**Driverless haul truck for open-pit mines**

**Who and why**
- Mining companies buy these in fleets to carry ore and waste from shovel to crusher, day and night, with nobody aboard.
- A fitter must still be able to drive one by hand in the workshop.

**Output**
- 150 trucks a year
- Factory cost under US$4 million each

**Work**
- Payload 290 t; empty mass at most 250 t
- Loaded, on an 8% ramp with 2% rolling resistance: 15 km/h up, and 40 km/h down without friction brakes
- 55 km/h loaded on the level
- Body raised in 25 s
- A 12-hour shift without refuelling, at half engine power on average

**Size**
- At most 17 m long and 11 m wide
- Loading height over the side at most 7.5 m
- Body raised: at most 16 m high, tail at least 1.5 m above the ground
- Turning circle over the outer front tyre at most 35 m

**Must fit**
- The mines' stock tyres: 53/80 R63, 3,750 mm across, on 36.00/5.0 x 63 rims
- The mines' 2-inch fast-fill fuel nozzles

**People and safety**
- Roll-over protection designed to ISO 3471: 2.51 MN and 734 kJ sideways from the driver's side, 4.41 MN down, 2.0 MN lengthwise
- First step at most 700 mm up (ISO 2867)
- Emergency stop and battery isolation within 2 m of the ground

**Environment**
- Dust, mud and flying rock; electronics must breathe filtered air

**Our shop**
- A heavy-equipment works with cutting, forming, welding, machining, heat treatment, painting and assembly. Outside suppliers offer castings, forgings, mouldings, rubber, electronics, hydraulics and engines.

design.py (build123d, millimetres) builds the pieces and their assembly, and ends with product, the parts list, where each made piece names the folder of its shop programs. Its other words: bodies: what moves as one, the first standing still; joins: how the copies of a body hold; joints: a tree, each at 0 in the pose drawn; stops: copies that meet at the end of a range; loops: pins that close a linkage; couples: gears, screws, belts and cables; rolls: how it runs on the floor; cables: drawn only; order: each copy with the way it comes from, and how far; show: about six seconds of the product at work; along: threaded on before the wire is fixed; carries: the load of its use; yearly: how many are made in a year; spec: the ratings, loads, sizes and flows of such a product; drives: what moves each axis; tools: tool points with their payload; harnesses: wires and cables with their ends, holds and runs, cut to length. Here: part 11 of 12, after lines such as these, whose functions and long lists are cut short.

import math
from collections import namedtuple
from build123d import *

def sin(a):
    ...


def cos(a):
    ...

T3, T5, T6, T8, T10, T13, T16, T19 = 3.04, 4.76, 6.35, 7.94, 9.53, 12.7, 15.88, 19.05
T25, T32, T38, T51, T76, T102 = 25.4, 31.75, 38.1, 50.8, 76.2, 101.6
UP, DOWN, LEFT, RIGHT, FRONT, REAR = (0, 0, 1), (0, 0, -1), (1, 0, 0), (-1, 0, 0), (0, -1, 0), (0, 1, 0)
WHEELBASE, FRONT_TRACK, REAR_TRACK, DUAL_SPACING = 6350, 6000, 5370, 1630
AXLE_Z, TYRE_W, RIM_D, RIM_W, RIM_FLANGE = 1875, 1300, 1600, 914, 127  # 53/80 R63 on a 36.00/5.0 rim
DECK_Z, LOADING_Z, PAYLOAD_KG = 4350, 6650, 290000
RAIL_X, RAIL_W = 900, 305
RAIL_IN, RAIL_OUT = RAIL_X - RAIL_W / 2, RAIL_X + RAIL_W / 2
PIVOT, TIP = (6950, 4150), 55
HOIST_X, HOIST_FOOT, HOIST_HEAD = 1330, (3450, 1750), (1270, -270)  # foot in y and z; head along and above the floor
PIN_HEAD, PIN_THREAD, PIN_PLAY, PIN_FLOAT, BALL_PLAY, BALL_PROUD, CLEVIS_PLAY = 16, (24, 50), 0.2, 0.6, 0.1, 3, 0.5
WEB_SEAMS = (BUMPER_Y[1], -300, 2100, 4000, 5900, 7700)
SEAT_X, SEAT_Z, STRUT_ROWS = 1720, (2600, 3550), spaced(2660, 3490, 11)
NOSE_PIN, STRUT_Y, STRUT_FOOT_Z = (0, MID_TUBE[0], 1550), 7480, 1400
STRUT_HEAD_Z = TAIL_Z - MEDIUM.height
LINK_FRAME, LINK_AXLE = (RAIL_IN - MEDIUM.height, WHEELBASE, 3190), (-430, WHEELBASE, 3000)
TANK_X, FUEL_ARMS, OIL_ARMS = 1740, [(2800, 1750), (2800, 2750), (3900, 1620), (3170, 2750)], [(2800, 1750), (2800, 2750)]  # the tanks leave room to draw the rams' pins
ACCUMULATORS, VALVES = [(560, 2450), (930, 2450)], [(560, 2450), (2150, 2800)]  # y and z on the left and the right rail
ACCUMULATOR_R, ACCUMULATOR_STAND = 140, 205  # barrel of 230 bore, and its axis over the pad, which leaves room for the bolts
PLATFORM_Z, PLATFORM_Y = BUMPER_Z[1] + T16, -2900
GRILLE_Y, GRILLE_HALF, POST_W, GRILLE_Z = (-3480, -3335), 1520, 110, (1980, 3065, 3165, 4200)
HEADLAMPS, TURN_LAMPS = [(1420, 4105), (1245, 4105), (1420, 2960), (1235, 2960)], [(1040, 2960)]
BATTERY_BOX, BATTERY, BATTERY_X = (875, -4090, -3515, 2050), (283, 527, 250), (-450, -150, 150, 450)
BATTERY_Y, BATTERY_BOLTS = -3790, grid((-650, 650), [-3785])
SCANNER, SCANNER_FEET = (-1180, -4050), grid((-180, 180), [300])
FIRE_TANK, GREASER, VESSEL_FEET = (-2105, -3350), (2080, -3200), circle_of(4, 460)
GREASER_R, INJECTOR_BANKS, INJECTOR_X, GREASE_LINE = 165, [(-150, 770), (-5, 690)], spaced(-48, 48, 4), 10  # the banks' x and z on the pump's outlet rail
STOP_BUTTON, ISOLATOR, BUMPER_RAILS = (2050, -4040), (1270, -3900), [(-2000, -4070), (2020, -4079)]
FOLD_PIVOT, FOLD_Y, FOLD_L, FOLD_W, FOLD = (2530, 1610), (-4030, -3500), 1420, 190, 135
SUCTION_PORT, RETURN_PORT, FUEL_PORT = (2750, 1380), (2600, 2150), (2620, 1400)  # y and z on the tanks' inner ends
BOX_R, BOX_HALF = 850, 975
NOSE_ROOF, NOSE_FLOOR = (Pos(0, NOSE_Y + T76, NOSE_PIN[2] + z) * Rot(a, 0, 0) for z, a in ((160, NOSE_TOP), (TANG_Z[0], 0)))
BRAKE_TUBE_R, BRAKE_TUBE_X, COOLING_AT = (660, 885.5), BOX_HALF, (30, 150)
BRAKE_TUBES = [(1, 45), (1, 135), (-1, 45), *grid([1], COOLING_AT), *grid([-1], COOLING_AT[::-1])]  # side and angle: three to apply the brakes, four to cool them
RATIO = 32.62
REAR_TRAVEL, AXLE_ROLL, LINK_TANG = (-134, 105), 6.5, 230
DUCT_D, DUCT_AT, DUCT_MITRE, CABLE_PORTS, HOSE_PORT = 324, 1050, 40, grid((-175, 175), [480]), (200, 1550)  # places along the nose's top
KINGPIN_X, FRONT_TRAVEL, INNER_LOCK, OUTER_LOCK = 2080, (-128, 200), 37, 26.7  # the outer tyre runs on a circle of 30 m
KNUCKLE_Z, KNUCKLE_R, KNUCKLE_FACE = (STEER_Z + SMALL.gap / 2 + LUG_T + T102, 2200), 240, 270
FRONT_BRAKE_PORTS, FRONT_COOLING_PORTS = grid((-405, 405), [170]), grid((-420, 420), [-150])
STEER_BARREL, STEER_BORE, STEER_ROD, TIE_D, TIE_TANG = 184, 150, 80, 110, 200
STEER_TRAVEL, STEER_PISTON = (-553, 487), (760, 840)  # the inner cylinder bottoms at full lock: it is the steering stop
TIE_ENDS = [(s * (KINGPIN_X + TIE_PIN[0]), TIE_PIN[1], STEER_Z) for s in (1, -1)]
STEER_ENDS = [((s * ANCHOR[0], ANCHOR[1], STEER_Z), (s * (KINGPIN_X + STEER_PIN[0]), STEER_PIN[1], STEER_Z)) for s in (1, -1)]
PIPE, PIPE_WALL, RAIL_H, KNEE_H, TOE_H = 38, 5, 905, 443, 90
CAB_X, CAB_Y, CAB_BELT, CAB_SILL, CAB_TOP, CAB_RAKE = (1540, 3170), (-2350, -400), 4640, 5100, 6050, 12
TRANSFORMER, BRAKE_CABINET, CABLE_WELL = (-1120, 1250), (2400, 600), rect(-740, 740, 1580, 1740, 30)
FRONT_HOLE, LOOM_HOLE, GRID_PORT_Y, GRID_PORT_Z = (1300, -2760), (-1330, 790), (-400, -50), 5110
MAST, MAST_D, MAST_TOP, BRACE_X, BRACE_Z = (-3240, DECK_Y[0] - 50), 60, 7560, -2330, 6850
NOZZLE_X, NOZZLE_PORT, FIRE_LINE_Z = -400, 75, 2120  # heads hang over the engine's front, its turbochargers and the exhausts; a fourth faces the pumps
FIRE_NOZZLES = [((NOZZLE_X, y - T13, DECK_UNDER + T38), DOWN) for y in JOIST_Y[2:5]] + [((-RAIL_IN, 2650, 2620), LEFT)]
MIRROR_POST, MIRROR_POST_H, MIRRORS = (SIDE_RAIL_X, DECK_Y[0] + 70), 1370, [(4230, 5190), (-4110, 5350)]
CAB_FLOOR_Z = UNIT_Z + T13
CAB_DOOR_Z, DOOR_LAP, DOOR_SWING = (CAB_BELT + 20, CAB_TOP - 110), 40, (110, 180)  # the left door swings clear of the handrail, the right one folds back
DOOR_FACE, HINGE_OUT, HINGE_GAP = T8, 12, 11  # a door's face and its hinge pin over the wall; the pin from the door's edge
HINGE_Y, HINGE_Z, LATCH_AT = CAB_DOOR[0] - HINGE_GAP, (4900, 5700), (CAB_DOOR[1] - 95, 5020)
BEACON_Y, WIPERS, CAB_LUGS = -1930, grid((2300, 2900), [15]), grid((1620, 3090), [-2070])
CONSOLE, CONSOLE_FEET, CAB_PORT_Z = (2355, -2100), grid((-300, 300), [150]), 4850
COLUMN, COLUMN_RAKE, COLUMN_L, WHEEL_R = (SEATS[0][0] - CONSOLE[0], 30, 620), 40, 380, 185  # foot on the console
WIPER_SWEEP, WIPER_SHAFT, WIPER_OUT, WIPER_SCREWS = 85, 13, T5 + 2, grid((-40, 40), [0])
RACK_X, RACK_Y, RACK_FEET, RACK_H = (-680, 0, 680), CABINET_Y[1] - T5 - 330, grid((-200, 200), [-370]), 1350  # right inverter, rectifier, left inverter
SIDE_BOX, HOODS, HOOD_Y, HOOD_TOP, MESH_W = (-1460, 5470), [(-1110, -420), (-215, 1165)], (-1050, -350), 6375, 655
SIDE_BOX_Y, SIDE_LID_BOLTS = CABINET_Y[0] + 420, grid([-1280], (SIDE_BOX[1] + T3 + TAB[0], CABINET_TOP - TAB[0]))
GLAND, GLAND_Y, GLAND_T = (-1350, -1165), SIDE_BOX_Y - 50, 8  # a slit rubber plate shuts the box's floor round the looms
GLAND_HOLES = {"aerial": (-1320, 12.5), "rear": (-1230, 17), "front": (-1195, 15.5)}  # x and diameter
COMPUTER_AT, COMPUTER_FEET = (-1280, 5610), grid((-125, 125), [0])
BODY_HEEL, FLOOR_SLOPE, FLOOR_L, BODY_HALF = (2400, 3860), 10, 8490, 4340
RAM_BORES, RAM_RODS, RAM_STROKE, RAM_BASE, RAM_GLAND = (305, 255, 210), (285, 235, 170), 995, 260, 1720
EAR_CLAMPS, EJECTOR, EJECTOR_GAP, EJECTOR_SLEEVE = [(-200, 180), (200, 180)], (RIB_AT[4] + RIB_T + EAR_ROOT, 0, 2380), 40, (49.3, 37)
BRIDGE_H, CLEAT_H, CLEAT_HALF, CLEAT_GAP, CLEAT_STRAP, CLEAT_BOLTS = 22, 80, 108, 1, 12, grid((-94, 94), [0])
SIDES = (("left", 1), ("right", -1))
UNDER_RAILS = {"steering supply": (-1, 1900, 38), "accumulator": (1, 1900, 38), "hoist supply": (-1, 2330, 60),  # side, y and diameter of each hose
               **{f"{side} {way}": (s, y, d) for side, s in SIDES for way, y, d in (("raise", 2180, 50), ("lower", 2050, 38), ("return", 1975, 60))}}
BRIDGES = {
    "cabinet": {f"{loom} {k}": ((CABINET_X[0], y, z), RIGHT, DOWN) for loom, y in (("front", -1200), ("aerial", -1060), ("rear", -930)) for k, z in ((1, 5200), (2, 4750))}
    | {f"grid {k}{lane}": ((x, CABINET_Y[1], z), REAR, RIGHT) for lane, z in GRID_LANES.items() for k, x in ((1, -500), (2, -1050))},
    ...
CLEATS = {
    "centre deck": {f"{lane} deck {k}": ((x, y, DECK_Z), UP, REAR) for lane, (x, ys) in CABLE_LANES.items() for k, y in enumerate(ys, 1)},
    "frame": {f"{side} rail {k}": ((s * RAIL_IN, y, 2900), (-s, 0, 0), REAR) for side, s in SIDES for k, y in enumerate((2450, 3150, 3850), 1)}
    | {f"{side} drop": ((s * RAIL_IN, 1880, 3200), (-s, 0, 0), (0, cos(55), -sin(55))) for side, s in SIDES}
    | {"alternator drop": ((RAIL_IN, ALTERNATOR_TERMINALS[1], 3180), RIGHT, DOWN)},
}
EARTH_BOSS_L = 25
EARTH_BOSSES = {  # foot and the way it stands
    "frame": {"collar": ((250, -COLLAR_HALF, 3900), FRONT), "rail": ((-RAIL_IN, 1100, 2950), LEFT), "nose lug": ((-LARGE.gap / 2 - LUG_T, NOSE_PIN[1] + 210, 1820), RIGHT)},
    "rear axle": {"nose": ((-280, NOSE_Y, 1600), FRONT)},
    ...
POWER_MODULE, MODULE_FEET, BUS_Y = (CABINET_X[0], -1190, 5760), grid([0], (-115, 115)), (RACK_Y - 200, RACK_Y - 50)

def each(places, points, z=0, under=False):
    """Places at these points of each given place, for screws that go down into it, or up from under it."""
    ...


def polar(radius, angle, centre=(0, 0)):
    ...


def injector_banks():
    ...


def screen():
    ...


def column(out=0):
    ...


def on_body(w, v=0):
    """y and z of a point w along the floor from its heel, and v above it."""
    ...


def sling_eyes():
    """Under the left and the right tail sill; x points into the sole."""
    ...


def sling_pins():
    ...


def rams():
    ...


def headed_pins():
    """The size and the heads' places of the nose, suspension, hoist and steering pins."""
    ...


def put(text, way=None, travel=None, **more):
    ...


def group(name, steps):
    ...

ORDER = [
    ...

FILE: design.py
    put("Hoist barrel-2, Hoist first stage-2, Hoist second stage-2, Hoist rod-2, Hoist ball-2, Hoist ball-4", UP, 300),

    put("Medium pin-7", LEFT, 300),
    put("Medium pin-8", RIGHT, 300),
    put("Grease nipple-7", LEFT, 50),
    put("Grease nipple-8", RIGHT, 50),
    put("Pin cap-14", path=[[0, -300, 0], [3000, 0, 0]]),
    put("Pin cap-15", path=[[0, -300, 0], [-3000, 0, 0]]),
    put("Bolt M24x60-38", path=[[-80, 0, 0], [0, -300, 0], [3000, 0, 0]]),
    put("Bolt M24x60-39", path=[[80, 0, 0], [0, -300, 0], [-3000, 0, 0]]),
    group("fuel tank", [
        put("Fuel tank end-1"),
        put("Fuel tank shell-1", UP, 1000),
        put("Fuel tank baffle-1..3", DOWN, 1000),
        put("Fuel tank end-2", UP, 1900),
        put("Fuel tank shell-2", DOWN, 1000),
        put("Mounting pad-5..8", UP, 400),
        put("Tapped boss-1..2", UP, 150),
        put("Fuel cock-1", LEFT, 200),
        put("Fuel receiver-1", RIGHT, 50),
        put("Tapped boss-5", UP, 50),
        put("Tapped boss-6", DOWN, 50),
        put("Tank coupling-5", UP, 100),
        put("Tank coupling-6", DOWN, 100),
    ]),
    put("@fuel tank", RIGHT, 50),
    group("oil tank", [
        put("Oil tank back-1"),
        put("Oil tank shell-1", UP, 950),
        put("Oil tank end-1", UP, 1850),
        put("Oil tank shell-2", FRONT, 650),
        put("Mounting pad-9..10", UP, 400),
        put("Tapped boss-3..4", UP, 150),
        put("Suction strainer-1", RIGHT, 650),
        put("Return filter-1", RIGHT, 650),
    ]),
    put("@oil tank", LEFT, 150),
    put("Bolt M24x60-40..49", path=[[100, 0, 0], [0, 0, 600]]),
    put("Bolt M24x60-50..51", path=[[100, 0, 0], [0, 0, -600]]),
    put("Bolt M24x60-52..55", path=[[100, 0, 0], [0, 0, 600]]),
    put("Bolt M24x60-56..57", path=[[-220, 0, 0], [0, 0, -600]]),
    put("Bolt M24x60-58..63", path=[[-100, 0, 0], [0, 0, 600]]),
    put("Tank coupling-1", path=[[100, 0, 0], [0, 0, 600]]),
    put("Tank coupling-2", RIGHT, 100),
    put("Tank coupling-3", path=[[-100, 0, 0], [0, 0, 600]]),
    put("Tank coupling-4", LEFT, 100),
    group("dump body", [
        put("Floor plate-1"),
        put("Floor plate-2", UP, 100),
        put("Floor plate-3..4", UP, 650),
        put("Floor plate-5", UP, 650),
        put("Floor plate-6", UP, 600),
        put("Floor plate-7", UP, 750),
        put("Floor plate-8", UP, 750),
        put("Floor plate-9..10", UP, 750),
        put("Floor plate-11", UP, 750),
        put("Floor plate-12", UP, 550),
        put("Bilge plate-1..2", UP, 1050),
        put("Bilge plate-3..4", UP, 1050),
        put("Right tail bilge-1", UP, 800),
        put("Left tail bilge-1", UP, 800),
        put("Centre wall plate-1", RIGHT, 1850),
        put("Middle wall plate-1", RIGHT, 1850),
        put("Middle wall plate-2", LEFT, 1850),
        put("Outer wall plate-1", RIGHT, 1800),
        put("Outer wall plate-2", LEFT, 1800),
        put("Wall rib-1..6", UP, 3500),
        put("Front side plate-1..2", UP, 1900),
        put("Rear side plate-1..2", UP, 1250),
        put("Top rail-1..2", UP, 300),
        put("Top rail-3", RIGHT, 150),
        put("Top rail-4", LEFT, 150),
        put("Knee cheek-1", LEFT, 50),
        put("Knee cheek-2", RIGHT, 50),
        put("Knee cheek-3", LEFT, 50),
        put("Knee cheek-4", RIGHT, 50),
        put("Knee soffit-1..2", DOWN, 700),
        put("Knee cover-1..2", UP, 50),
        put("Knee cap-1..2", FRONT, 100),
        put("Canopy beam-1..2", UP, 300),
        put("Canopy plate-1..2", UP, 750),
        put("Canopy plate-3", UP, 150),
        put("Canopy plate-4..5", UP, 750),
        put("Canopy plate-6", UP, 150),
        put("Canopy plate-7..8", UP, 750),
        put("Canopy plate-9", UP, 150),
        put("Outer fascia-1..2", UP, 950),
        put("Centre fascia-1", UP, 400),
        put("Fascia lip-1..2", UP, 800),
        put("Fascia lip-3", UP, 150),
        put("Fascia soffit-1..2", DOWN, 750),
        put("Fascia soffit-3", path=[[0, 350, 0], [0, 0, -600]]),
        put("Lifting eye-6..9", FRONT, 150),
        put("Lifting eye-14..15", DOWN, 2500),
        put("Canopy arch-1..3", DOWN, 250),
        put("Canopy arch-4..9", DOWN, 800),
        put("Canopy eave-1..2", UP, 250),
        put("Eave gusset-1..4", UP, 250),
        put("Rock wing-1", RIGHT, 50),
        put("Rock wing-2", LEFT, 50),
        put("Eave gusset-5..6", FRONT, 100),
        put("Sill web-1", LEFT, 100),
        put("Sill web-2", RIGHT, 100),
        put("Sill web-3", LEFT, 100),
        put("Sill web-4", RIGHT, 100),
        put("Tail sill-1", LEFT, 100),
        put("Tail sill-2", RIGHT, 100),
        put("Tail sill-3", LEFT, 100),
        put("Tail sill-4", RIGHT, 100),
        put("Sill diaphragm-1..32", DOWN, 900),
        put("Sill sole-1..2", DOWN, 100),
        put("Tail sill sole-1..2", path=[[0, 50, -20], [0, 0, -1200]]),
        put("Floor rib-1", RIGHT, 3350),
        put("Floor rib-2", LEFT, 3350),
        put("Floor rib-3", RIGHT, 3350),
        put("Floor rib-4", LEFT, 3350),
        put("Floor rib-5..12", REAR, 300),
        put("Floor rib-13", RIGHT, 3350),
        put("Floor rib-14", LEFT, 3350),
        put("Floor rib-15..32", (0, sin(FLOOR_SLOPE), -cos(FLOOR_SLOPE)), 1200),
        put("Keel rib-1..16", DOWN, 900),
        put("Inner hoist ear-1", LEFT, 100),
        put("Inner hoist ear-2", RIGHT, 100),
        put("Outer hoist ear-1", LEFT, 100),
        put("Outer hoist ear-2", RIGHT, 100),
        put("Pivot ear-1..2", DOWN, 800),
        put("Pivot ear-3", LEFT, 150),
        put("Pivot ear-4", RIGHT, 150),
        put("Weld tab-31..32, Weld tab-40..41", DOWN, 300),
        put("Tail liner-1", RIGHT, 1950),
        put("Tail liner-2", REAR, 550),
        put("Tail liner-3", LEFT, 1950),
        put("Tail liner-4", LEFT, 1950),
        put("Bolt ear-17", LEFT, 100),
        put("Bolt ear-18", RIGHT, 100),
        put("Bolt ear-19..20", (0, 0.173648, -0.984808), 250),
        put("Tapped boss-7..8", DOWN, 250),
        group("left ejector", [
            put("Ejector sleeve-1"),
            put("Rock ejector-1", LEFT, 100),
        ]),
        put("@left ejector", DOWN, 450),
        group("right ejector", [
            put("Ejector sleeve-2"),
            put("Rock ejector-2", RIGHT, 100),
        ]),
        put("@right ejector", DOWN, 450),
        put("Bolt M36x180-157", LEFT, 250),
        put("Bolt M36x180-158", RIGHT, 250),
        put("Lifting eye-10..11", (0, sin(FLOOR_SLOPE), -cos(FLOOR_SLOPE)), 400),
        put("Body sling-1", tuple(-Plane(sling_eyes()[0]).x_dir), 300),
        put("Bolt M36x130-117..118", path=[list(Plane(sling_pins()[0]).z_dir * 150), [0, 0, -600]]),
        put("Body pad-1..4", LEFT, 300),
        put("Body pad-5..8", RIGHT, 300),
        put("Body mud flap-1", RIGHT, 1450),
        put("Body mud flap-2", LEFT, 1450),
        put("Body flap strip-1", RIGHT, 1450),
        put("Body flap strip-2", LEFT, 1450),
        put("Bolt M16x40-83..85", path=[[0, -147.721, -26.047], [-600, 0, 0]]),
        put("Bolt M16x40-86..88", path=[[0, -147.721, -26.047], [600, 0, 0]]),
    ]),
    put("@dump body", UP, 4050),
    put("Body pivot pin-1", LEFT, 500),
    put("Body pivot pin-2", RIGHT, 500),
    put("Grease nipple-18", LEFT, 50),
    put("Grease nipple-19", RIGHT, 50),
    put("Pivot keeper-1", LEFT, 50),
    put("Pivot keeper-2", RIGHT, 50),
    put("Pivot keeper-3..4", REAR, 300),
    put("Grease nipple-20", path=[[-100, 0, 0], [0, 600, 0]]),
    put("Grease nipple-21", path=[[100, 0, 0], [0, 600, 0]]),
    put("Bolt M24x60-64..67", LEFT, 100),
    put("Bolt M24x60-68..71", RIGHT, 100),
    put("Bolt M24x60-72..75", path=[[-100, 0, 0], [0, 600, 0]]),
    put("Bolt M24x60-76..79", path=[[100, 0, 0], [0, 600, 0]]),
    put("Medium pin-9", LEFT, 300),
    put("Medium pin-10", RIGHT, 300),
    put("Grease nipple-9", LEFT, 50),
    put("Grease nipple-10", RIGHT, 50),
    put("Pin cap-16..17", path=[[0, 300, 0], [0, 0, -300]]),
    put("Bolt M24x60-80", path=[[-100, 0, 0], [0, 350, 0], [0, 0, -600]]),
    put("Bolt M24x60-81", path=[[100, 0, 0], [0, 350, 0], [0, 0, -600]]),
]


def joint(name, kind, on, moves, at, axis, span=None, **more):
    return {"name": name, "type": kind, "on": on, "moves": moves, "at": list(at), "axis": list(axis), **({"range": span} if span else {}), **more}


def ball_loop(a, b, at):
    return {"between": [a, b], "type": "ball", "at": list(at), "axis": list(UP)}


def heading(a, b):
    return tuple((Vector(b) - Vector(a)).normalized())


def end_stops(name, span, a, b):
    return [{"joint": name, "at": end, "between": [a, b]} for end in span]


# The range of a rod end is its swing about the pin; across the pin it tilts about 9 degrees, and a rear strut's head 15
JOINTS = [
    joint("hoist", "hinge", "frame", "body", (0, *PIVOT), RIGHT, [0, TIP]),
    joint("stair", "hinge", "frame", "folding stair", (FOLD_PIVOT[0], FOLD_Y[1], FOLD_PIVOT[1]), REAR, [0, FOLD]),
    joint("axle", "ball", "frame", "axle", NOSE_PIN, REAR, {"tilt": [-1.5, 1.5], "lean": [-4, 4], "turn": [-AXLE_ROLL, AXLE_ROLL]}),
    joint("swing link", "ball", "frame", "swing link", LINK_FRAME, heading(LINK_FRAME, LINK_AXLE), [-12, 12]),
]
LOOPS, STOPS, COUPLES, DRIVES = [ball_loop("swing link", "axle", LINK_AXLE), ball_loop("tie rod", "right knuckle", TIE_ENDS[1])], [], [], []
for n, side, s in ((1, "left", 1), (2, "right", -1)):
    anchor, arm = STEER_ENDS[n - 1]
    foot, head = (s * HOIST_X, *HOIST_FOOT), (s * HOIST_X, *on_body(*HOIST_HEAD))
    lock = sorted((s * INNER_LOCK, -s * OUTER_LOCK))
    # The struts hold by their nitrogen charge, not by friction
    JOINTS += [
        joint(f"{side} kingpin", "turn-slide", "frame", f"{side} knuckle", (s * KINGPIN_X, 0, SEAT_Z[0]), UP, {"slide": FRONT_TRAVEL, "turn": lock}, holds_by=[f"Front strut housing-{n}", f"Front strut rod-{n}"]),
        joint(f"{side} front wheel", "hinge", f"{side} knuckle", f"{side} front wheel", (s * FRONT_TRACK / 2, 0, AXLE_Z), LEFT),
        joint(f"{side} steering anchor", "ball", "frame", f"{side} steering barrel", anchor, heading(anchor, arm), [-25, 25]),
        joint(f"{side} steering stroke", "slide", f"{side} steering barrel", f"{side} steering rod", anchor, heading(anchor, arm), STEER_TRAVEL),
        joint(f"{side} strut head", "ball", "frame", f"{side} rear strut", (s * RAIL_X, STRUT_Y, STRUT_HEAD_Z), DOWN, [-15, 15]),
        joint(f"{side} rear strut", "slide", f"{side} rear strut", f"{side} rear strut rod", (s * RAIL_X, STRUT_Y, STRUT_FOOT_Z), UP, [-REAR_TRAVEL[1], -REAR_TRAVEL[0]], holds_by=[f"Rear strut housing-{n}", f"Rear strut rod-{n}"]),
        joint(f"{side} rear wheel", "hinge", "axle", f"{side} rear wheel", (s * REAR_TRACK / 2, WHEELBASE, AXLE_Z), LEFT),
        joint(f"{side} rotor", "hinge", "axle", f"{side} rotor", (s * BOX_HALF, WHEELBASE, AXLE_Z), LEFT),
        joint(f"{side} ram foot", "hinge", "frame", f"{side} ram barrel", foot, LEFT, [-10, 3]),
        joint(f"{side} ejector", "hinge", "body", f"{side} ejector", (s * REAR_TRACK / 2, *on_body(*EJECTOR[:2])), LEFT, slack=True),
    ]
    stages = [(f"{side} ram {body}", f"Hoist {piece}-{n}") for body, piece in (("barrel", "barrel"), ("stage 1", "first stage"), ("stage 2", "second stage"), ("rod", "rod"))]
    for (outer, tube_copy), (inner, rod_copy) in zip(stages, stages[1:]):
        JOINTS.append(joint(inner, "slide", outer, inner, foot, heading(foot, head), [-5, RAM_STROKE]))
        STOPS += end_stops(inner, [-5, RAM_STROKE], tube_copy, rod_copy)
    LOOPS += [ball_loop(f"{side} steering rod", f"{side} knuckle", arm), ball_loop(f"{side} rear strut rod", "axle", (s * RAIL_X, STRUT_Y, STRUT_FOOT_Z)),
              {"between": [f"{side} ram rod", "body"], "at": list(head), "axis": list(LEFT)}]
    STOPS += end_stops(f"{side} kingpin.slide", FRONT_TRAVEL, f"Front strut housing-{n}", f"Front strut rod-{n}")
    STOPS += end_stops(f"{side} rear strut", [-REAR_TRAVEL[1], -REAR_TRAVEL[0]], f"Rear strut housing-{n}", f"Rear strut rod-{n}")
    STOPS += end_stops(f"{side} steering stroke", STEER_TRAVEL, f"Steering barrel-{n}", f"Steering rod-{n}")
    COUPLES.append({"follows": f"{side} rotor", "drive": f"{side} rear wheel", "ratio": RATIO, "between": [f"Reducer sun shaft-{n}", f"Reducer drum-{n}"], "unit": True})
    DRIVES.append({"joint": f"{side} rear wheel", "by": [f"Motor stator-{n}", f"Motor rotor-{n}"], "rated": 600000, "peak": 930000, "speed": 550, "brake": True})
for n, (side, s), x, swing in zip((2, 1), SIDES, CAB_X[::-1], DOOR_SWING):
    JOINTS += [
        joint(f"{side} door", "hinge", "frame", f"{side} door", (x + s * HINGE_OUT, HINGE_Y, HINGE_Z[0]), (0, 0, -s), [0, swing],
              after={f"{side} door handle": 90}, holds_by=[f"Door hinge-{2 * n}", f"Door hinge leaf-{2 * n}"]),
        joint(f"{side} door handle", "hinge", f"{side} door", f"{side} door handle", (x, *LATCH_AT), LEFT, [0, 90], holds_by=[f"Door handle case-{n}", f"Door handle-{n}"]),
    ]
    STOPS += end_stops(f"{side} door", [0], f"Cab door-{n}", f"Cab door seal-{n}")
for n, (side, _), place in zip((2, 1), SIDES, each(screen(), WIPERS[::-1])):
    JOINTS.append(joint(f"{side} wiper", "hinge", "frame", f"{side} wiper", place.position, -Plane(place).z_dir, [0, WIPER_SWEEP]))
    DRIVES.append({"joint": f"{side} wiper", "by": [f"Wiper motor-{n}", f"Wiper shaft-{n}"], "rated": 6, "peak": 20, "speed": 130, "brake": True})
wheel_axis = Plane(Pos(*CONSOLE, CAB_FLOOR_Z) * column(COLUMN_L))
JOINTS.append(joint("steering wheel", "hinge", "frame", "steering wheel", wheel_axis.origin, wheel_axis.z_dir, holds_by=["Console-1", "Steering wheel-1"]))
JOINTS.append(joint("tie rod", "ball", "left knuckle", "tie rod", TIE_ENDS[0], RIGHT, [-50, 50]))
STOPS += end_stops("hoist", [0], "Body pad-1", "Rear top flange-1") + end_stops("stair", [FOLD], "Folding stringer-1", "End knee rail-1")
# Steering and hoist each have two cylinders, of which one is named, and their brake is the valve block's load-holding valve
# The steering gives its peak straight ahead and its rated torque at full lock; the hoist is rated on its first stage, at lift-off.
DRIVES += [
    {"joint": "left kingpin.turn", "by": ["Steering barrel-1", "Steering rod-1"], "rated": 260000, "peak": 780000, "speed": 8, "brake": True},
    {"joint": "hoist", "by": ["Hoist barrel-1", "Hoist rod-1"], "rated": 8000000, "peak": 8000000, "speed": 2.6, "brake": True},
    {"joint": "stair", "by": ["Stair actuator-1", "Stair actuator shaft-1"], "rated": 800, "peak": 1200, "speed": 8, "brake": True},
]


# ---------------------------------------------------------------- wiring
# Supplies
#   1800 V three-phase, 820 A: alternator to rectifier, two cores of 630 mm2 a phase.
#   2400 V link: rectifier to both inverters by the copper busbars; its choppers feed each grid stack and its fan with 820 A.
#   1800 V three-phase, 410 A driving and 742 A retarding: each inverter to its wheel motor, likewise. The motor's speed sensor returns to its inverter.
#   690 V, 55 A: transformer to each blower.
#   24 V: four batteries in series-parallel, charged with 275 A, through the isolator and its fuse to the starters, and from the engine's 50 A take-off to the power module.
#     The power module switches and fuses lamps, sensors, valves, stair, greaser, computer and stop board.
#   Earth: straps bond cabinet, grid box, deck, alternator and axle box to the frame; transformer and blowers have an earth core.
# Oil
#   Tank, strainer, gear pump, hoist valve, rams; piston pump, steering valve, cylinders. Both valves drain through the return filter.
#   The piston pump also charges the accumulators, which feed the brake cabinet; it applies the wheel brakes, releases the parking brakes and drains to the tank.
#   Each section of the cooling pump sends 150 L/min of tank oil through one rear brake, and the valves' return gallery sends oil through both front brakes; all comes back by the return filter.
# Coolant
#   Engine, top hose, radiator, bottom hose, the engine's water pump.
# Grease
#   Pump, outlet rail, eight injectors, and a line each to the pins on the frame: steering anchors, nose, ram feet, strut heads and swing link. The other pins are greased by gun.
#   Fuel spill and urea lines, the cab's heater and refrigerant lines, and the O-rings of the ports, are left out
# Fire suppression
#   Tank, release valve, fire line, then four nozzle heads in a row: engine front, turbochargers, exhausts, pumps.
# Signals
#   CAN 1 joins the computer to the scanner and the five radars and two lidars; CAN 2 to inverters, engine, brake cabinet, console, both valve blocks,
#   the steering cylinders' position sensors, the body-down and body-up switches and the rear lidar.
#   Aerials, the stair camera and the mirror heads come in by coax; each head also serves the corner camera on its guard, and the left one the short-range aerial.
#   The valve blocks drive the steering and hoist cylinders; the brake cabinet drives the wheel and parking brakes.
# Stop circuit
#   Each contact of the stop button feeds one relay of the stop board. Their contacts in series enable the inverters and hold the brakes off.

def end(copy, by, at, out, **more):
    return {"on": copy, "by": by, "at": list(at), "out": list(out), "row": list(REAR if out[0] else LEFT), **more}


def tie(copy, at, way):
    return {"tie": copy, "at": list(at), "along": list(way)}


def chain(ends, cores):
    """Wires from each end to the next; an end is its name and its pins, in the order of the cores (net, size, amps)."""
    return [[net, f"{a}.{p[k]}", f"{b}.{q[k]}", size, amps] for (a, p), (b, q) in zip(ends, ends[1:]) for k, (net, size, amps) in enumerate(cores)]


def straight(*names):
    return [(name, range(1, 13)) for name in names]


def lamp_pair(net, amps, size=None):
    size = size or (1 if amps < 4 else 2)
    return [(net, f"{size} mm2 red", amps), (f"{net} RETURN", f"{size} mm2 black", amps)]


def bus(n, amps):
    return [(f"24V BUS {n}", "1.5 mm2 red", amps), (f"0V BUS {n}", "1.5 mm2 black", amps), (f"CAN {n} H", "0.5 mm2 yellow", 0.05), (f"CAN {n} L", "0.5 mm2 green", 0.05)]


def phases(name, size, amps):
    return [(f"{name} {phase}", f"{size} mm2 flex orange", amps) for phase in "UVW"]


def earthed(name, size, amps):
    return phases(name, size, amps) + [("PE", f"{size} mm2 flex green-yellow", 0)]


def cut_to_length(name, run):
    """A run with the free length from the cut list after each end and hold."""
    steps = []
    for k, stop in enumerate(run[:-1]):
        onward = next(s for s in run[k + 1:] if isinstance(s, str))
        steps += [stop, CUT_LIST.get(name, {}).get(f"{stop} to {onward}", 0)] if isinstance(stop, str) else [stop]
    return steps + run[-1:]


def harness(name, ends, runs, wires=(), holds=(), cover=None, conduits=(), **more):
    """Holds are looked up by name among the bridges, cleats and glands."""
    holds = dict(holds)
    for k, (key, (foot, up, way)) in enumerate([item for host in BRIDGE_ORDER for item in BRIDGES[host].items()], 1):
        if any(key in run for run in [*runs, *conduits]):
            holds[key] = tie(f"Tie bridge-{k}", Vector(foot) + Vector(up) * (BRIDGE_H + BUNDLE.get(key, 11) / 2), way)
    for k, (key, (foot, up, way)) in enumerate([*CLEATS["frame"].items(), *CLEATS["centre deck"].items()], 1):
        if any(key in run for run in [*runs, *conduits]):
            holds[key] = {"by": f"Cable grommet-{k}", "at": list(Vector(foot) + Vector(up) * CLEAT_H), "along": list(way), "after": f"Cable grommet-{k}"}
    for key, (copy, at) in NOSE_GLANDS.items():
        if any(key in run for run in runs):
            holds[key] = {"by": copy, "at": list((NOSE_ROOF * Pos(*at)).position), "along": list(-Plane(NOSE_ROOF).z_dir), "after": copy}
    for loom, (x, _) in GLAND_HOLES.items():
        if any(f"{loom} gland" in run for run in runs):
            holds[f"{loom} gland"] = {"by": "Gland plate-1", "at": [x, GLAND_Y, SIDE_BOX[1] - GLAND_T / 2], "along": list(DOWN), "after": "Gland plate-1"}
    laid = [{"via": cut_to_length(name, run), **({"cover": c} if c else {})} for c, some in ((cover, runs), ("orange conduit 22", conduits)) for run in some]
    return {"name": name, "ends": ends, "holds": holds, "runs": laid, "wires": list(wires), **more}


def lead(name, a, b, way, cores, **more):
    """A harness with two ends."""
    return harness(name, {"a": a, "b": b}, [["a", *way, "b"]], chain(straight("a", "b"), cores), **more)


def hose(name, d, a, b, way=(), **more):
    """A hose with a swaged fitting at each end; an end is its copy, its port and the way out."""
    return harness(name, fittings(a=a, b=b), [["a", *way, "b"]], cables=[{"kind": "black rubber hose", "d": d, "from": "a", "to": "b"}], **more)


def earth(name):
    bosses = {key: boss for host in EARTH_BOSSES.values() for key, boss in host.items()}
    foot, up = bosses[name]
    return end(f"Earth boss-{list(bosses).index(name) + 1}", "screw", Vector(foot) + Vector(up) * EARTH_BOSS_L, up)


def accumulator_port(n, u, v, out):
    return f"Accumulator-{n}", (RAIL_OUT + T38 + ACCUMULATOR_STAND, ACCUMULATORS[n - 1][0] + u, ACCUMULATORS[n - 1][1] + v), out


def parking_port(n, s, way):
    return f"Parking brake housing-{n}", (s * 165, WHEELBASE + way * 240, AXLE_Z), (0, way, 0)


def cabinet_port(u):
    """On the back of the brake cabinet."""
    return "Brake cabinet-1", (BRAKE_CABINET[0] + u, BRAKE_CABINET[1] + 280, 4500), REAR


def fittings(**ports):
    return {key: end(copy, "fitting", at, out) for key, (copy, at, out) in ports.items()}


def port(n, u, v, out, stand=150):
    """On a face of a valve block, u to the rear and v up from its middle."""
    return f"Valve block-{n}", (-RAIL_OUT - T38 - stand, VALVES[n - 1][0] + u, VALVES[n - 1][1] + v), out


def ram_port(n, z):
    place = rams()[n - 1]
    return f"Hoist barrel-{n}", (place * Pos(0, -195, z)).position, tuple(-Plane(place).y_dir)


def rear_brake_port(s, angle):
    """The inboard end of a rear brake's steel feed tube."""
    return f"Brake tube-{BRAKE_TUBES.index((s, angle)) + 1}", (s * BRAKE_TUBE_X, *polar(BRAKE_TUBE_R[1] + 10, angle, (WHEELBASE, AXLE_Z))), (-s, 0, 0)


def over_brake_hose(s):
    return [s * 690, *polar(BOX_R + 110, 48, (WHEELBASE, AXLE_Z))]


def grease_lines():
    """One line from each injector to a pin on the frame, where it snaps onto the nipple."""
    heads = [Plane(head * Pos(0, 0, PIN_HEAD + 15)) for _, places in headed_pins() for head in places]
    outlets = [(f"Injector bank-{n}", (bank * Pos(x, -16, 22)).position, DOWN) for n, bank in enumerate(injector_banks(), 1) for x in INJECTOR_X]
    served = {1: ["grease 12"], 2: ["grease 12", "tail grease"], 3: ["grease 11"], 7: ["left grease", [1400, 3170, 1500]], 8: ["right grease", [-1400, 3170, 1500]],
              15: ["anchor grease", [130, 1800, 1070]], 16: ["anchor grease", [-130, 1800, 1070]], 17: ["grease 7"]}  # nipple, and the way to it
    ports = {f"injector {n}": outlet for n, outlet in zip(served, outlets)} | {f"pin {n}": (f"Grease nipple-{n}", heads[n - 1].origin, tuple(heads[n - 1].z_dir)) for n in served}
    trunk = ["grease 1", [1880, -2860, 1900], "grease 2", [1200, -2740, 2120], [820, -2600, 2110], *(f"grease {k}" for k in range(3, 11)), [710, WHEELBASE, 2990], "grease 11", "grease 12"]
    branches = [["bearer grease", [-420, 3130, 1500], [-200, 2700, 1420], [0, 1950, 1400], "anchor grease"], ["grease 7", [560, 3350, 1400], "left grease"], ["grease 7", [300, 3330, 1500], "bearer grease", "right grease"]]
    runs = [trunk, *branches, *([f"injector {n}", [1850, -3370, 1850], "grease 1"] for n in served), *([*way, f"pin {n}"] for n, way in served.items())]
    ends = {name: {**fitting, "after": fitting["on"]} for name, fitting in fittings(**ports).items()}  # laid in the bare frame, joined as each pin comes
    lines = [{"kind": "black rubber hose", "d": GREASE_LINE, "from": f"injector {n}", "to": f"pin {n}"} for n in served]
    return harness("Grease lines", ends, runs, cover="ties", cables=lines, after="Earth boss-3")


def nozzle_port(n, s):
    """The front (-1) or the rear (1) port of a fire suppression head."""
    foot, way = FIRE_NOZZLES[n - 1]
    return f"Fire nozzle-{n}", tuple(Vector(foot) + Vector(way) * NOZZLE_PORT + Vector(0, 30 * s, 0)), (0, s, 0)


def front_cooling_port(n, s, way):
    y, z = FRONT_COOLING_PORTS[1]
    return f"Front brake housing-{n}", (s * (KINGPIN_X + KNUCKLE_FACE - 20), way * y, AXLE_Z + z), (-s, 0, 0)


def filter_port(way):
    return "Return filter-1", Vector(TANK_X - 70, *RETURN_PORT) + Vector(way) * 80, way


def guard_lead(name, n, s, copy, place, rise):
    """From a mirror head to a fitting on its guard."""
    x, z = MIRRORS[n - 1]
    ends = {"a": end(f"Mirror-{n}", "SMA", (x - s * 150, MIRROR_POST[1] + 85, z + rise), (-s, 0, 0)), "b": end(copy, "SMA", (place * Pos(0, 0, 15)).position + Vector(REAR) * 16, REAR)}
    return harness(name, ends, [["a", "b"]], cables=[{"kind": "coax", "d": 5, "from": "a", "to": "b"}], after="Corner camera-2")


def barrel_port(n, u):
    a, b = STEER_ENDS[n - 1]
    return Vector(a) + Vector(heading(a, b)) * u + Vector(UP) * STEER_BARREL / 2


def post(n, s, out):
    return end(f"Battery-{n}", "screw", Vector(BATTERY_X[n - 1] + s * 80, BATTERY_Y + 190, PLATFORM_Z + BATTERY[2] - 10) + Vector(out) * 9, out)

def on_brace(z):
    """Beside the slanted mast brace."""
    low, high = Vector(BRACE_X, MAST[1], DECK_Z + 150), Vector(MAST[0] + 65, MAST[1], BRACE_Z - 150)
    return tie("Mast brace-1", low + (high - low) * (z - low.Z) / (high.Z - low.Z) + Vector(0.6, -0.77, 0.22) * (PIPE + CONDUIT_D) / 2, (high - low).normalized())


CUT_LIST = {
    "Rear loom": {"rear 1 to rear 2": 465, "rear 2 to rear 3": 615, "rear 3 to rear 4": 645, "rear 3 to deck 1": 655, "deck 1 to deck 2": 1320,
        "deck 2 to deck 3": 1100, "deck 3 to deck 4": 825, "deck 4 to brakes": 680, "rear 4 to rear 5": 580, "rear 5 to rear 6": 1095,
        "rear 6 to rail 1": 1150, "rear 6 to engine": 1475, "rear 6 to steering valve": 1280, "rail 1 to rail 2": 825, "rail 1 to steer 1": 1260,
        "steer 1 to steer 2": 1055, "steer 2 to steer 3": 970, "rail 2 to hoist valve": 505, "rail 2 to rail 3": 1425, "rail 3 to rail 4": 1030,
        "rail 4 to rail 5": 1030, "rail 5 to rail 6": 1030, "rail 6 to rail 7": 1030, "deck 1 to right inverter": 270,
        "deck 2 to left inverter": 345, "rear 6 to charger": 1465, "deck 4 to console": 590, "rail 8 to tail 1": 145, "rail 8 to lidar": 700,
        "tail 1 to tail 2": 250, "tail 2 to tail 3": 855, "tail 3 to tail 4": 250, "rail 7 to rail 8": 1310, "rail 3 to body switch": 710,
        "steer 2 to right cylinder": 390, "steer 3 to left cylinder": 330, "rail 8 to up switch": 950, "module to rear gland": 315,
        "rear gland to rear 1": 300, "computer to rear gland": 65, "feed to rear gland": 345, "board to rear gland": 420},
    "Controller links": {"supply to module": 385, "module to computer": 380, "computer to beat": 340},
    "Grid cables a": {"grid 1a to grid 2a": 570, "a to grid 1a": 580, "grid 2a to b": 1115},
    "Grid cables b": {"grid 1b to grid 2b": 570, "a to grid 1b": 580, "grid 2b to b": 1990},
    "Left grille loom": {"left hood 1 to left hood 2": 980, "left hood 1 to left post 1": 350, "left post 1 to left post 2": 445,
        "left hood 2 to left hood 3": 930, "left hood 3 to bumper 3": 610, "left hood 3 to greaser": 540, "bumper 3 to bumper 4": 410,
        "bumper 3 to stair": 1010, "bumper 4 to stop": 240, "plug to left hood 1": 1000, "left post 1 to head 1": 605, "head 1 to head 2": 230,
        "left post 2 to head 3": 315, "left post 2 to turn": 635, "head 3 to head 4": 240},
    "Right grille loom": {"right hood 1 to right hood 2": 980, "right hood 1 to right post 1": 350, "right post 1 to right post 2": 445,
        "right hood 2 to right hood 3": 930, "right hood 3 to bumper 1": 635, "bumper 1 to scanner": 480, "plug to right hood 1": 1000,
        "right post 1 to head 1": 595, "head 1 to head 2": 230, "right post 2 to head 3": 315, "right post 2 to turn": 635, "head 3 to head 4": 240},
    "Front loom": {"front 1 to front 2": 465, "front 2 to front 3": 570, "front 3 to front 4": 540, "front 4 to front 5": 515,
        "front 5 to cross 1": 765, "front 5 to right beam 1": 945, "right beam 1 to right beam 2": 1085, "right beam 2 to right beam 3": 920,
        "cross 1 to cross 2": 930, "left beam 1 to left beam 2": 1085, "cross 1 to right grille": 445, "cross 2 to cross 3": 825,
        "cross 3 to left grille": 385, "cross 3 to left beam 1": 1295, "right beam 3 to right mode 3": 495, "right mode 3 to right mode 2": 185,
        "right mode 2 to right mode 1": 220, "right mode 1 to right marker": 215, "left beam 3 to left mode 3": 495,
        "left mode 3 to left mode 2": 185, "left mode 2 to left mode 1": 220, "left mode 1 to left marker": 215, "module to front gland": 400,
        "front gland to front 1": 425, "outputs to front gland": 370, "computer to front gland": 65, "board to front gland": 445,
        "left beam 2 to left beam 3": 1315},
    "Aerial loom": {"brace 4 to brace 5": 500, "brace 3 to brace 4": 500, "brace 2 to brace 3": 500, "brace 1 to brace 2": 500,
        "mast 1 to brace 1": 690, "aerial 5 to mast 1": 605, "mast 1 to mast 2": 980, "right mirror to right camera": 465,
        "aerial 4 to aerial 5": 725, "aerial 5 to whip 1": 615, "whip 1 to whip 2": 1135, "whip 2 to whip 3": 1135, "whip 3 to whip 4": 985,
        "whip 4 to whip 5": 930, "aerial 3 to aerial 4": 725, "aerial 2 to aerial 3": 715, "aerial 1 to aerial 2": 465, "mast top to satellite": 390,
        "brace 5 to mast top": 725, "mast 2 to mast foot": 655, "mast foot to mast middle": 385, "mast middle to right mirror": 520,
        "aerial gland to aerial 1": 385, "satellite in to aerial gland": 105, "whip in to aerial gland": 90, "whip 5 to whip foot": 470,
        "whip foot to whip top": 880, "whip top to whip": 280, "whip 1 to rail post": 540, "rail post to stair camera": 215,
        "stair camera in to aerial gland": 88, "left camera in to aerial gland": 95, "right camera in to aerial gland": 110,
        "whip 5 to left mirror": 805, "left mirror to left camera": 685},
    "Right series link": {"a to b": 122},
    "Left series link": {"a to b": 122},
    "Right ram raise hose": {"a to b": 1365},
    "Right ram lower hose": {"a to b": 1595},
    "Top coolant hose": {"a to b": 1415},
    "Left front brake hose": {"a to left brake 1": 1905, "left brake 1 to b": 1940},
    "Right front brake hose": {"a to brake cross 1": 1405, "brake cross 1 to brake cross 2": 1755, "brake cross 2 to right brake 1": 1180,
        "right brake 1 to b": 1940},
    "Cab lead": {"a to cab 3": 320, "cab 3 to cab 4": 815, "cab 4 to b": 805},
    "Rear brake cross hose": {"a to axle brake 2": 390, "axle brake 2 to axle brake 3": 1240, "axle brake 3 to b": 390},
    "Hoist supply hose": {"a to hoist supply": 1680, "hoist supply to b": 1565},
    "Steering supply hose": {"a to steering supply": 2255, "steering supply to b": 1840},
    "Left ram raise hose": {"a to right raise": 1495, "right raise to left raise": 1820, "left raise to b": 1850},
    "Left ram lower hose": {"a to right lower": 1470, "right lower to left lower": 1820, "left lower to lower riser": 1280, "lower riser to b": 1865},
    "Accumulator hose": {"a to accumulator": 2330, "accumulator to b": 1265},
    "Motor blower cable": {"a to b": 910},
    "Cabinet blower cable": {"a to b": 635},
    "Cabinet earth strap": {"a to b": 400},
    "Grid earth strap": {"a to b": 400},
    "Deck earth strap": {"a to b": 635},
    "Axle earth strap": {"a to b": 395},
    "Steering return hose": {"a to b": 1355},
    "Return hose": {"a to right return": 1455, "right return to left return": 1855, "left return to b": 1360},
    "Accumulator link hose": {"a to b": 585},
    "Brake supply hose": {"a to b": 3445},
    "Rear brake hoses": {"a to brake 1": 3125, "brake 1 to brake 2": 825, "c to brake 1": 3120, "brake 2 to brake 3": 825, "brake 3 to brake 4": 825,
        "brake 3 to parking brake": 1660, "brake 4 to axle brake 1": 1225, "axle brake 1 to b": 284, "parking brake to hose gland": 365,
        "hose gland to d": 945},
    "Parking brake cross hose": {"a to b": 480},
    "Beacon loom": {"console to cab 1": 620, "cab 1 to cab 2": 300, "cab 2 to Red": 490, "cab 2 to Amber": 1360},
    "Starter cables": {"starter to b": 810, "isolator to starter": 1435, "a to isolator": 410},
    "Alternator earth strap": {"a to b": 845},
    "Fuel hose": {"a to b": 3340},
    "Left steering hose 1": {"a to b": 2930},
    "Left steering hose 2": {"a to b": 3010},
    "Right steering hose 1": {"a to b": 2300},
    "Right steering hose 2": {"a to b": 2215},
    "Brake return hose": {"a to b": 3195},
    "Right rear cooling feed hose": {"a to right cooling 1": 1120, "right cooling 1 to right cooling 2": 1135,
        "right cooling 2 to axle cooling 1": 1250, "axle cooling 1 to b": 390},
    "Left rear cooling return hose": {"a to axle cooling 4": 390, "axle cooling 4 to left cooling 2": 1250, "left cooling 2 to left cooling 1": 1135,
        "left cooling 1 to cooling return": 2105, "cooling return to b": 1205},
    "Front cooling feed hose": {"a to b": 1535},
    "Front cooling cross hose": {"a to keel 1": 1565, "keel 1 to keel 2": 870, "keel 2 to keel 3": 825, "keel 3 to keel 4": 870, "keel 4 to b": 1565},
    "Front cooling return hose": {"a to collar cooling": 1540, "collar cooling to front cooling 1": 1575, "front cooling 1 to front cooling 2": 620,
        "front cooling 2 to b": 1440},
    "Fire suppression hose": {"a to b": 1100},
    "Left corner camera lead": {"a to b": 630},
    "Right corner camera lead": {"a to b": 450},
    "Stub aerial lead": {"a to b": 335},
    "Left motor cables": {"a to left deck 1": 840, "left deck 1 to left deck 2": 930, "feedback to left deck 1": 815,
        "left rail 1 to left rail 2": 725, "left rail 2 to left rail 3": 725, "left deck 2 to left drop": 1470, "left drop to left rail 1": 695,
        "left rail 3 to left gland": 1430, "left gland to left nose": 765, "left nose to b": 1440, "left nose to sensor": 1555},
    "Right motor cables": {"a to right deck 1": 855, "right deck 1 to right deck 2": 930, "feedback to right deck 1": 805,
        "right rail 1 to right rail 2": 725, "right rail 2 to right rail 3": 725, "right deck 2 to right drop": 1505,
        "right drop to right rail 1": 695, "right rail 3 to right gland": 1430, "right gland to right nose": 765, "right nose to b": 1440,
        "right nose to sensor": 1555},
    "Alternator cables": {"a to alternator deck 1": 945, "alternator deck 1 to alternator deck 2": 455, "alternator deck 2 to alternator drop": 1525,
        "alternator drop to b": 455},
    "Fire line": {"fire 1 to fire 2": 1035, "fire 2 to fire 3": 930, "fire 3 to b": 1560, "a to fire 1": 635},
    "Fire link 1": {"a to b": 970},
    "Fire link 2": {"a to fire 4": 810, "fire 4 to b": 1310},
    "Fire link 3": {"a to fire 5": 1295, "fire 5 to fire 6": 795, "fire 6 to b": 695},
    "Transformer feed": {"a to b": 1655},
    "Sensor bar": {"scanner to sensor 1": 315, "sensor 1 to sensor 2": 245, "sensor 2 to sensor 3": 285, "sensor 3 to sensor 4": 300,
        "sensor 4 to sensor 5": 300, "sensor 5 to sensor 6": 285, "sensor 6 to sensor 7": 245},
    "Left 0V battery cable": {"a to b": 1410},
    "Left 24V battery cable": {"a to b": 915},
    "Right 0V battery cable": {"a to b": 2035},
    "Right 24V battery cable": {"a to b": 1540},
    "Suction hose": {"a to b": 2030},
    "Bottom coolant hose": {"a to b": 1025},
    "Left rear cooling feed hose": {"a to left cooling 3": 910, "left cooling 3 to left cooling 4": 1135, "left cooling 4 to axle cooling 3": 1840,
        "axle cooling 3 to b": 1165},
    "Right rear cooling return hose": {"a to axle cooling 2": 1170, "axle cooling 2 to right cooling 4": 1830,
        "right cooling 4 to right cooling 3": 1135, "right cooling 3 to right cooling return": 1995, "right cooling return to b": 1920},
    "Grease lines": {"injector 1 to grease 1": 940, "grease 1 to grease 2": 670, "injector 2 to grease 1": 945, "injector 3 to grease 1": 950,
        "injector 7 to grease 1": 900, "injector 8 to grease 1": 890, "injector 15 to grease 1": 905, "injector 16 to grease 1": 920,
        "injector 17 to grease 1": 880, "grease 2 to grease 3": 1910, "grease 3 to grease 4": 1185, "grease 4 to grease 5": 1185,
        "grease 5 to grease 6": 1035, "grease 6 to grease 7": 1910, "grease 7 to grease 8": 1180, "grease 7 to left grease": 965,
        "grease 7 to bearer grease": 1265, "grease 7 to pin 17": 890, "bearer grease to right grease": 740, "right grease to pin 8": 1055,
        "left grease to pin 7": 1055, "grease 8 to grease 9": 1795, "grease 9 to grease 10": 580, "grease 10 to grease 11": 760,
        "grease 11 to pin 3": 380, "tail grease to pin 2": 815, "bearer grease to anchor grease": 1615, "anchor grease to pin 15": 570,
        "anchor grease to pin 16": 570, "grease 11 to grease 12": 600, "grease 12 to pin 1": 705, "grease 12 to tail grease": 620},
    "Wiper loom": {"console to motor 2": 385, "motor 2 to motor 1": 715},
}
CONDUIT_D, COOLING_HOSE = 28, 38
NOSE_GLANDS = {"left gland": ("Cable grommet-16", (*CABLE_PORTS[1], T25 / 2)), "right gland": ("Cable grommet-17", (*CABLE_PORTS[0], T25 / 2)), "hose gland": ("Gland plate-2", (*HOSE_PORT, T25 + GLAND_T / 2))}
BRIDGE_ORDER = ("frame", "cab", "cabinet", "centre deck", "side decks", "grille", "rear axle", "frame, lower", "axle, lower", "whip post", "fire line", "frame, oil and grease")
BUNDLE = {"starter": 40, "left nose": 105, "right nose": 105} | {f"grid {k}{lane}": 85 for k in (1, 2) for lane in "ab"} | {f"front {k}": 16 for k in range(1, 6)}
BUNDLE |= dict.fromkeys(("right mirror", "mast foot", "mast middle", "mast top"), CONDUIT_D) | {f"rear {k}": 17 for k in range(1, 7)} | {name: 25 for host in BRIDGES.values() for name in host if "brake" in name}
BUNDLE |= {name: d for name, (_, _, d) in UNDER_RAILS.items()} | {"lower riser": 38, "parking brake": 16} | {f"brake {k}": 42 for k in (1, 2, 3)}
BUNDLE |= dict.fromkeys(BRIDGES["frame, lower"] | BRIDGES["axle, lower"], COOLING_HOSE) | dict.fromkeys(BRIDGES["fire line"], 25) | {"isolator": BUNDLE["starter"]}
BUNDLE |= {name: COOLING_HOSE if "cooling" in name else GREASE_LINE for name in BRIDGES["frame, oil and grease"]}
BUNDLE |= {f"grease {k}": 34 if k < 8 else 21 for k in range(1, 13)} | {"bearer grease": 21, "anchor grease": 20}
RACK_BACK, MODULE_X, MODULE_Z, COMPUTER_Y = RACK_Y + 330, POWER_MODULE[0] - 38, POWER_MODULE[2] - 100, SIDE_BOX_Y - 50
LAMP_BACK, TAIL_BACK = GRILLE_Y[0] + 62 - T10 + 12, WEB_SEAMS[-1] - 60 + T13 - 12
CAB_PLUG = (CONSOLE[0], CAB_Y[1] + T5 + 12, CAB_PORT_Z - 130)
BATTERY_CABLE, EARTH_STRAP = "120 mm2 flex", [("PE", "120 mm2 flex green-yellow", 0)]

STOP_CORES = [(net, "0.34 mm2 white", 0.02) for net in ("+24F", "STOP_A", "+24F", "STOP_B")]


def grille_plug(s):
    return (s * (FRONT_HOLE[0] - 170), FRONT_HOLE[1], DECK_Z + 12)


def grille_loom(n, side, s):
    """Laid in the grille before it is set on the bumper; an inline plug on the deck joins it to the front loom."""
    ends = {"plug": end("Centre deck plate-1", "Deutsch 12", grille_plug(s), (s, 0, 0), mates=f"Front loom.{side} grille", after="Brake cabinet-1"),
            "turn": end(f"Turn lamp-{n}", "Deutsch 2", (s * TURN_LAMPS[0][0], LAMP_BACK, TURN_LAMPS[0][1]), REAR),
            **{f"head {k}": end(f"Headlamp-{4 * n + k - 4}", "Superseal 2", (s * x, LAMP_BACK, z), REAR) for k, (x, z) in enumerate(HEADLAMPS, 1)}}
    wires = chain(straight("plug", "head 1", "head 2"), lamp_pair("HEAD", 3)) + chain(straight("plug", "head 3", "head 4"), lamp_pair("HEAD", 3))
    wires += chain([("plug", (3, 4)), *straight("turn")], lamp_pair(f"TURN {side.upper()}", 0.5))
    runs = [["plug", [s * FRONT_HOLE[0], FRONT_HOLE[1], DECK_Z - 20], [s * 1380, -2850, 4020], [s * 1550, -2980, 4010], f"{side} hood 1", f"{side} hood 2", f"{side} hood 3"], [f"{side} hood 1", [s * 1502, -3320, 3740], f"{side} post 1", f"{side} post 2", "head 3", "head 4"],
            [f"{side} post 2", "turn"], [f"{side} post 1", "head 1", "head 2"]]
    if s > 0:
        ends |= {"stop": end("Stop button-1", "lead", (STOP_BUTTON[0], STOP_BUTTON[1] + 36, PLATFORM_Z + 25), REAR, after="@grille"),
                 "greaser": end("Greaser-1", "Deutsch 2", (GREASER[0] - 165, GREASER[1], PLATFORM_Z + 150), RIGHT, after="@grille"),
                 "stair": end("Stair actuator-1", "Deutsch 2", (FOLD_PIVOT[0], FOLD_Y[1] + 250, FOLD_PIVOT[1] + 58), UP, after="Stair actuator-1")}
        wires += chain([("plug", range(5, 9)), *straight("stop")], STOP_CORES) + chain([("plug", (9, 10)), *straight("greaser")], lamp_pair("GREASE", 3))
        wires += chain([("plug", (11, 12)), *straight("stair")], lamp_pair("STAIR", 7))
        runs += [["left hood 3", [1600, -3170, 1780], "bumper 3", "bumper 4", "stop"], ["left hood 3", [1600, -3130, 1800], "greaser"], ["bumper 3", [2250, -3520, 1720], "stair"]]
    else:
        ends["scanner"] = end("Scanner-1", "Deutsch 4", (SCANNER[0] + 120, SCANNER[1] + 240, PLATFORM_Z + 100), REAR, after="@grille")
        wires += chain([("plug", range(5, 9)), *straight("scanner")], bus(1, 6))
        runs += [["right hood 3", [-1550, -3220, 1780], [-1400, -3330, 1740], "bumper 1", "scanner"]]
    loom = harness(f"{side.title()} grille loom", ends, runs, wires, cover="braid", after="Turn lamp-2")
    for name, hold in loom["holds"].items():
        hold.update({"after": "@grille"} if name.startswith("bumper") else {})
    return loom


def motor_cables(n, side, s):
    """Three phases of two cores each, and the screened lead of the speed sensor."""
    inverter, motor = f"Inverter-{3 - n}", f"Motor stator-{n}"
    ends = {"a": end(inverter, "screw", (s * RACK_X[2], RACK_BACK, 4550), REAR, pitch=42), "b": end(motor, "screw", (s * 430, WHEELBASE - 130, AXLE_Z + 530), FRONT, pitch=42),
            "feedback": end(inverter, "Deutsch 4", (s * RACK_X[2] + 100, RACK_BACK, 4470), REAR), "sensor": end(motor, "Deutsch 4", (s * 300, WHEELBASE - 60, AXLE_Z + 520), (-s, 0, 0), keyed=f"key {'AB'[n - 1]}")}
    runs = [["a", f"{side} deck 1", f"{side} deck 2", [s * 660, 1665, 4250], f"{side} drop", f"{side} rail 1", f"{side} rail 2", f"{side} rail 3",
             f"{side} gland", f"{side} nose", [s * 190, 5600, 1950], "b"],
            ["feedback", f"{side} deck 1"], [f"{side} nose", [s * 110, 5600, 2000], "sensor"]]
    cores = [[f"{side.upper()} SPEED {net}", str(k), str(k), colour, 0.05] for k, (net, colour) in enumerate((("15V", "brown"), ("0V", "blue"), ("A", "white"), ("B", "black")), 1)]
    return harness(f"{side.title()} motor cables", ends, runs, chain(straight("a", "b"), sorted(2 * phases(side.upper(), 630, 371))),
                   cables=[{"kind": "4x0.5 screened robot cable", "d": 6, "from": "feedback", "to": "sensor", "cores": cores}], cover="ties", after="@cabinet")


front_ends = {
    "module": end("Power module-1", "Deutsch 12", (MODULE_X, -1235, MODULE_Z), DOWN),
    "outputs": end("Power module-1", "Deutsch 6", (MODULE_X, -1205, MODULE_Z), DOWN),
    "computer": end("Autonomy computer-1", "M12 4", (-1195, COMPUTER_Y, COMPUTER_AT[1] - 45), DOWN, keyed="A-coded"),
    "board": {"board": "Stop board-1", "ref": "J2"},
}
front_wires = chain([*straight("board"), ("left grille", range(5, 9))], STOP_CORES)
front_wires += chain([*straight("outputs"), ("left grille", range(9, 13))], lamp_pair("GREASE", 3) + lamp_pair("STAIR", 7))
front_wires += chain([("outputs", (5, 6)), ("right grille", (5, 6))], bus(1, 6)[:2]) + chain([("computer", (1, 2)), ("right grille", (7, 8))], bus(1, 6)[2:])
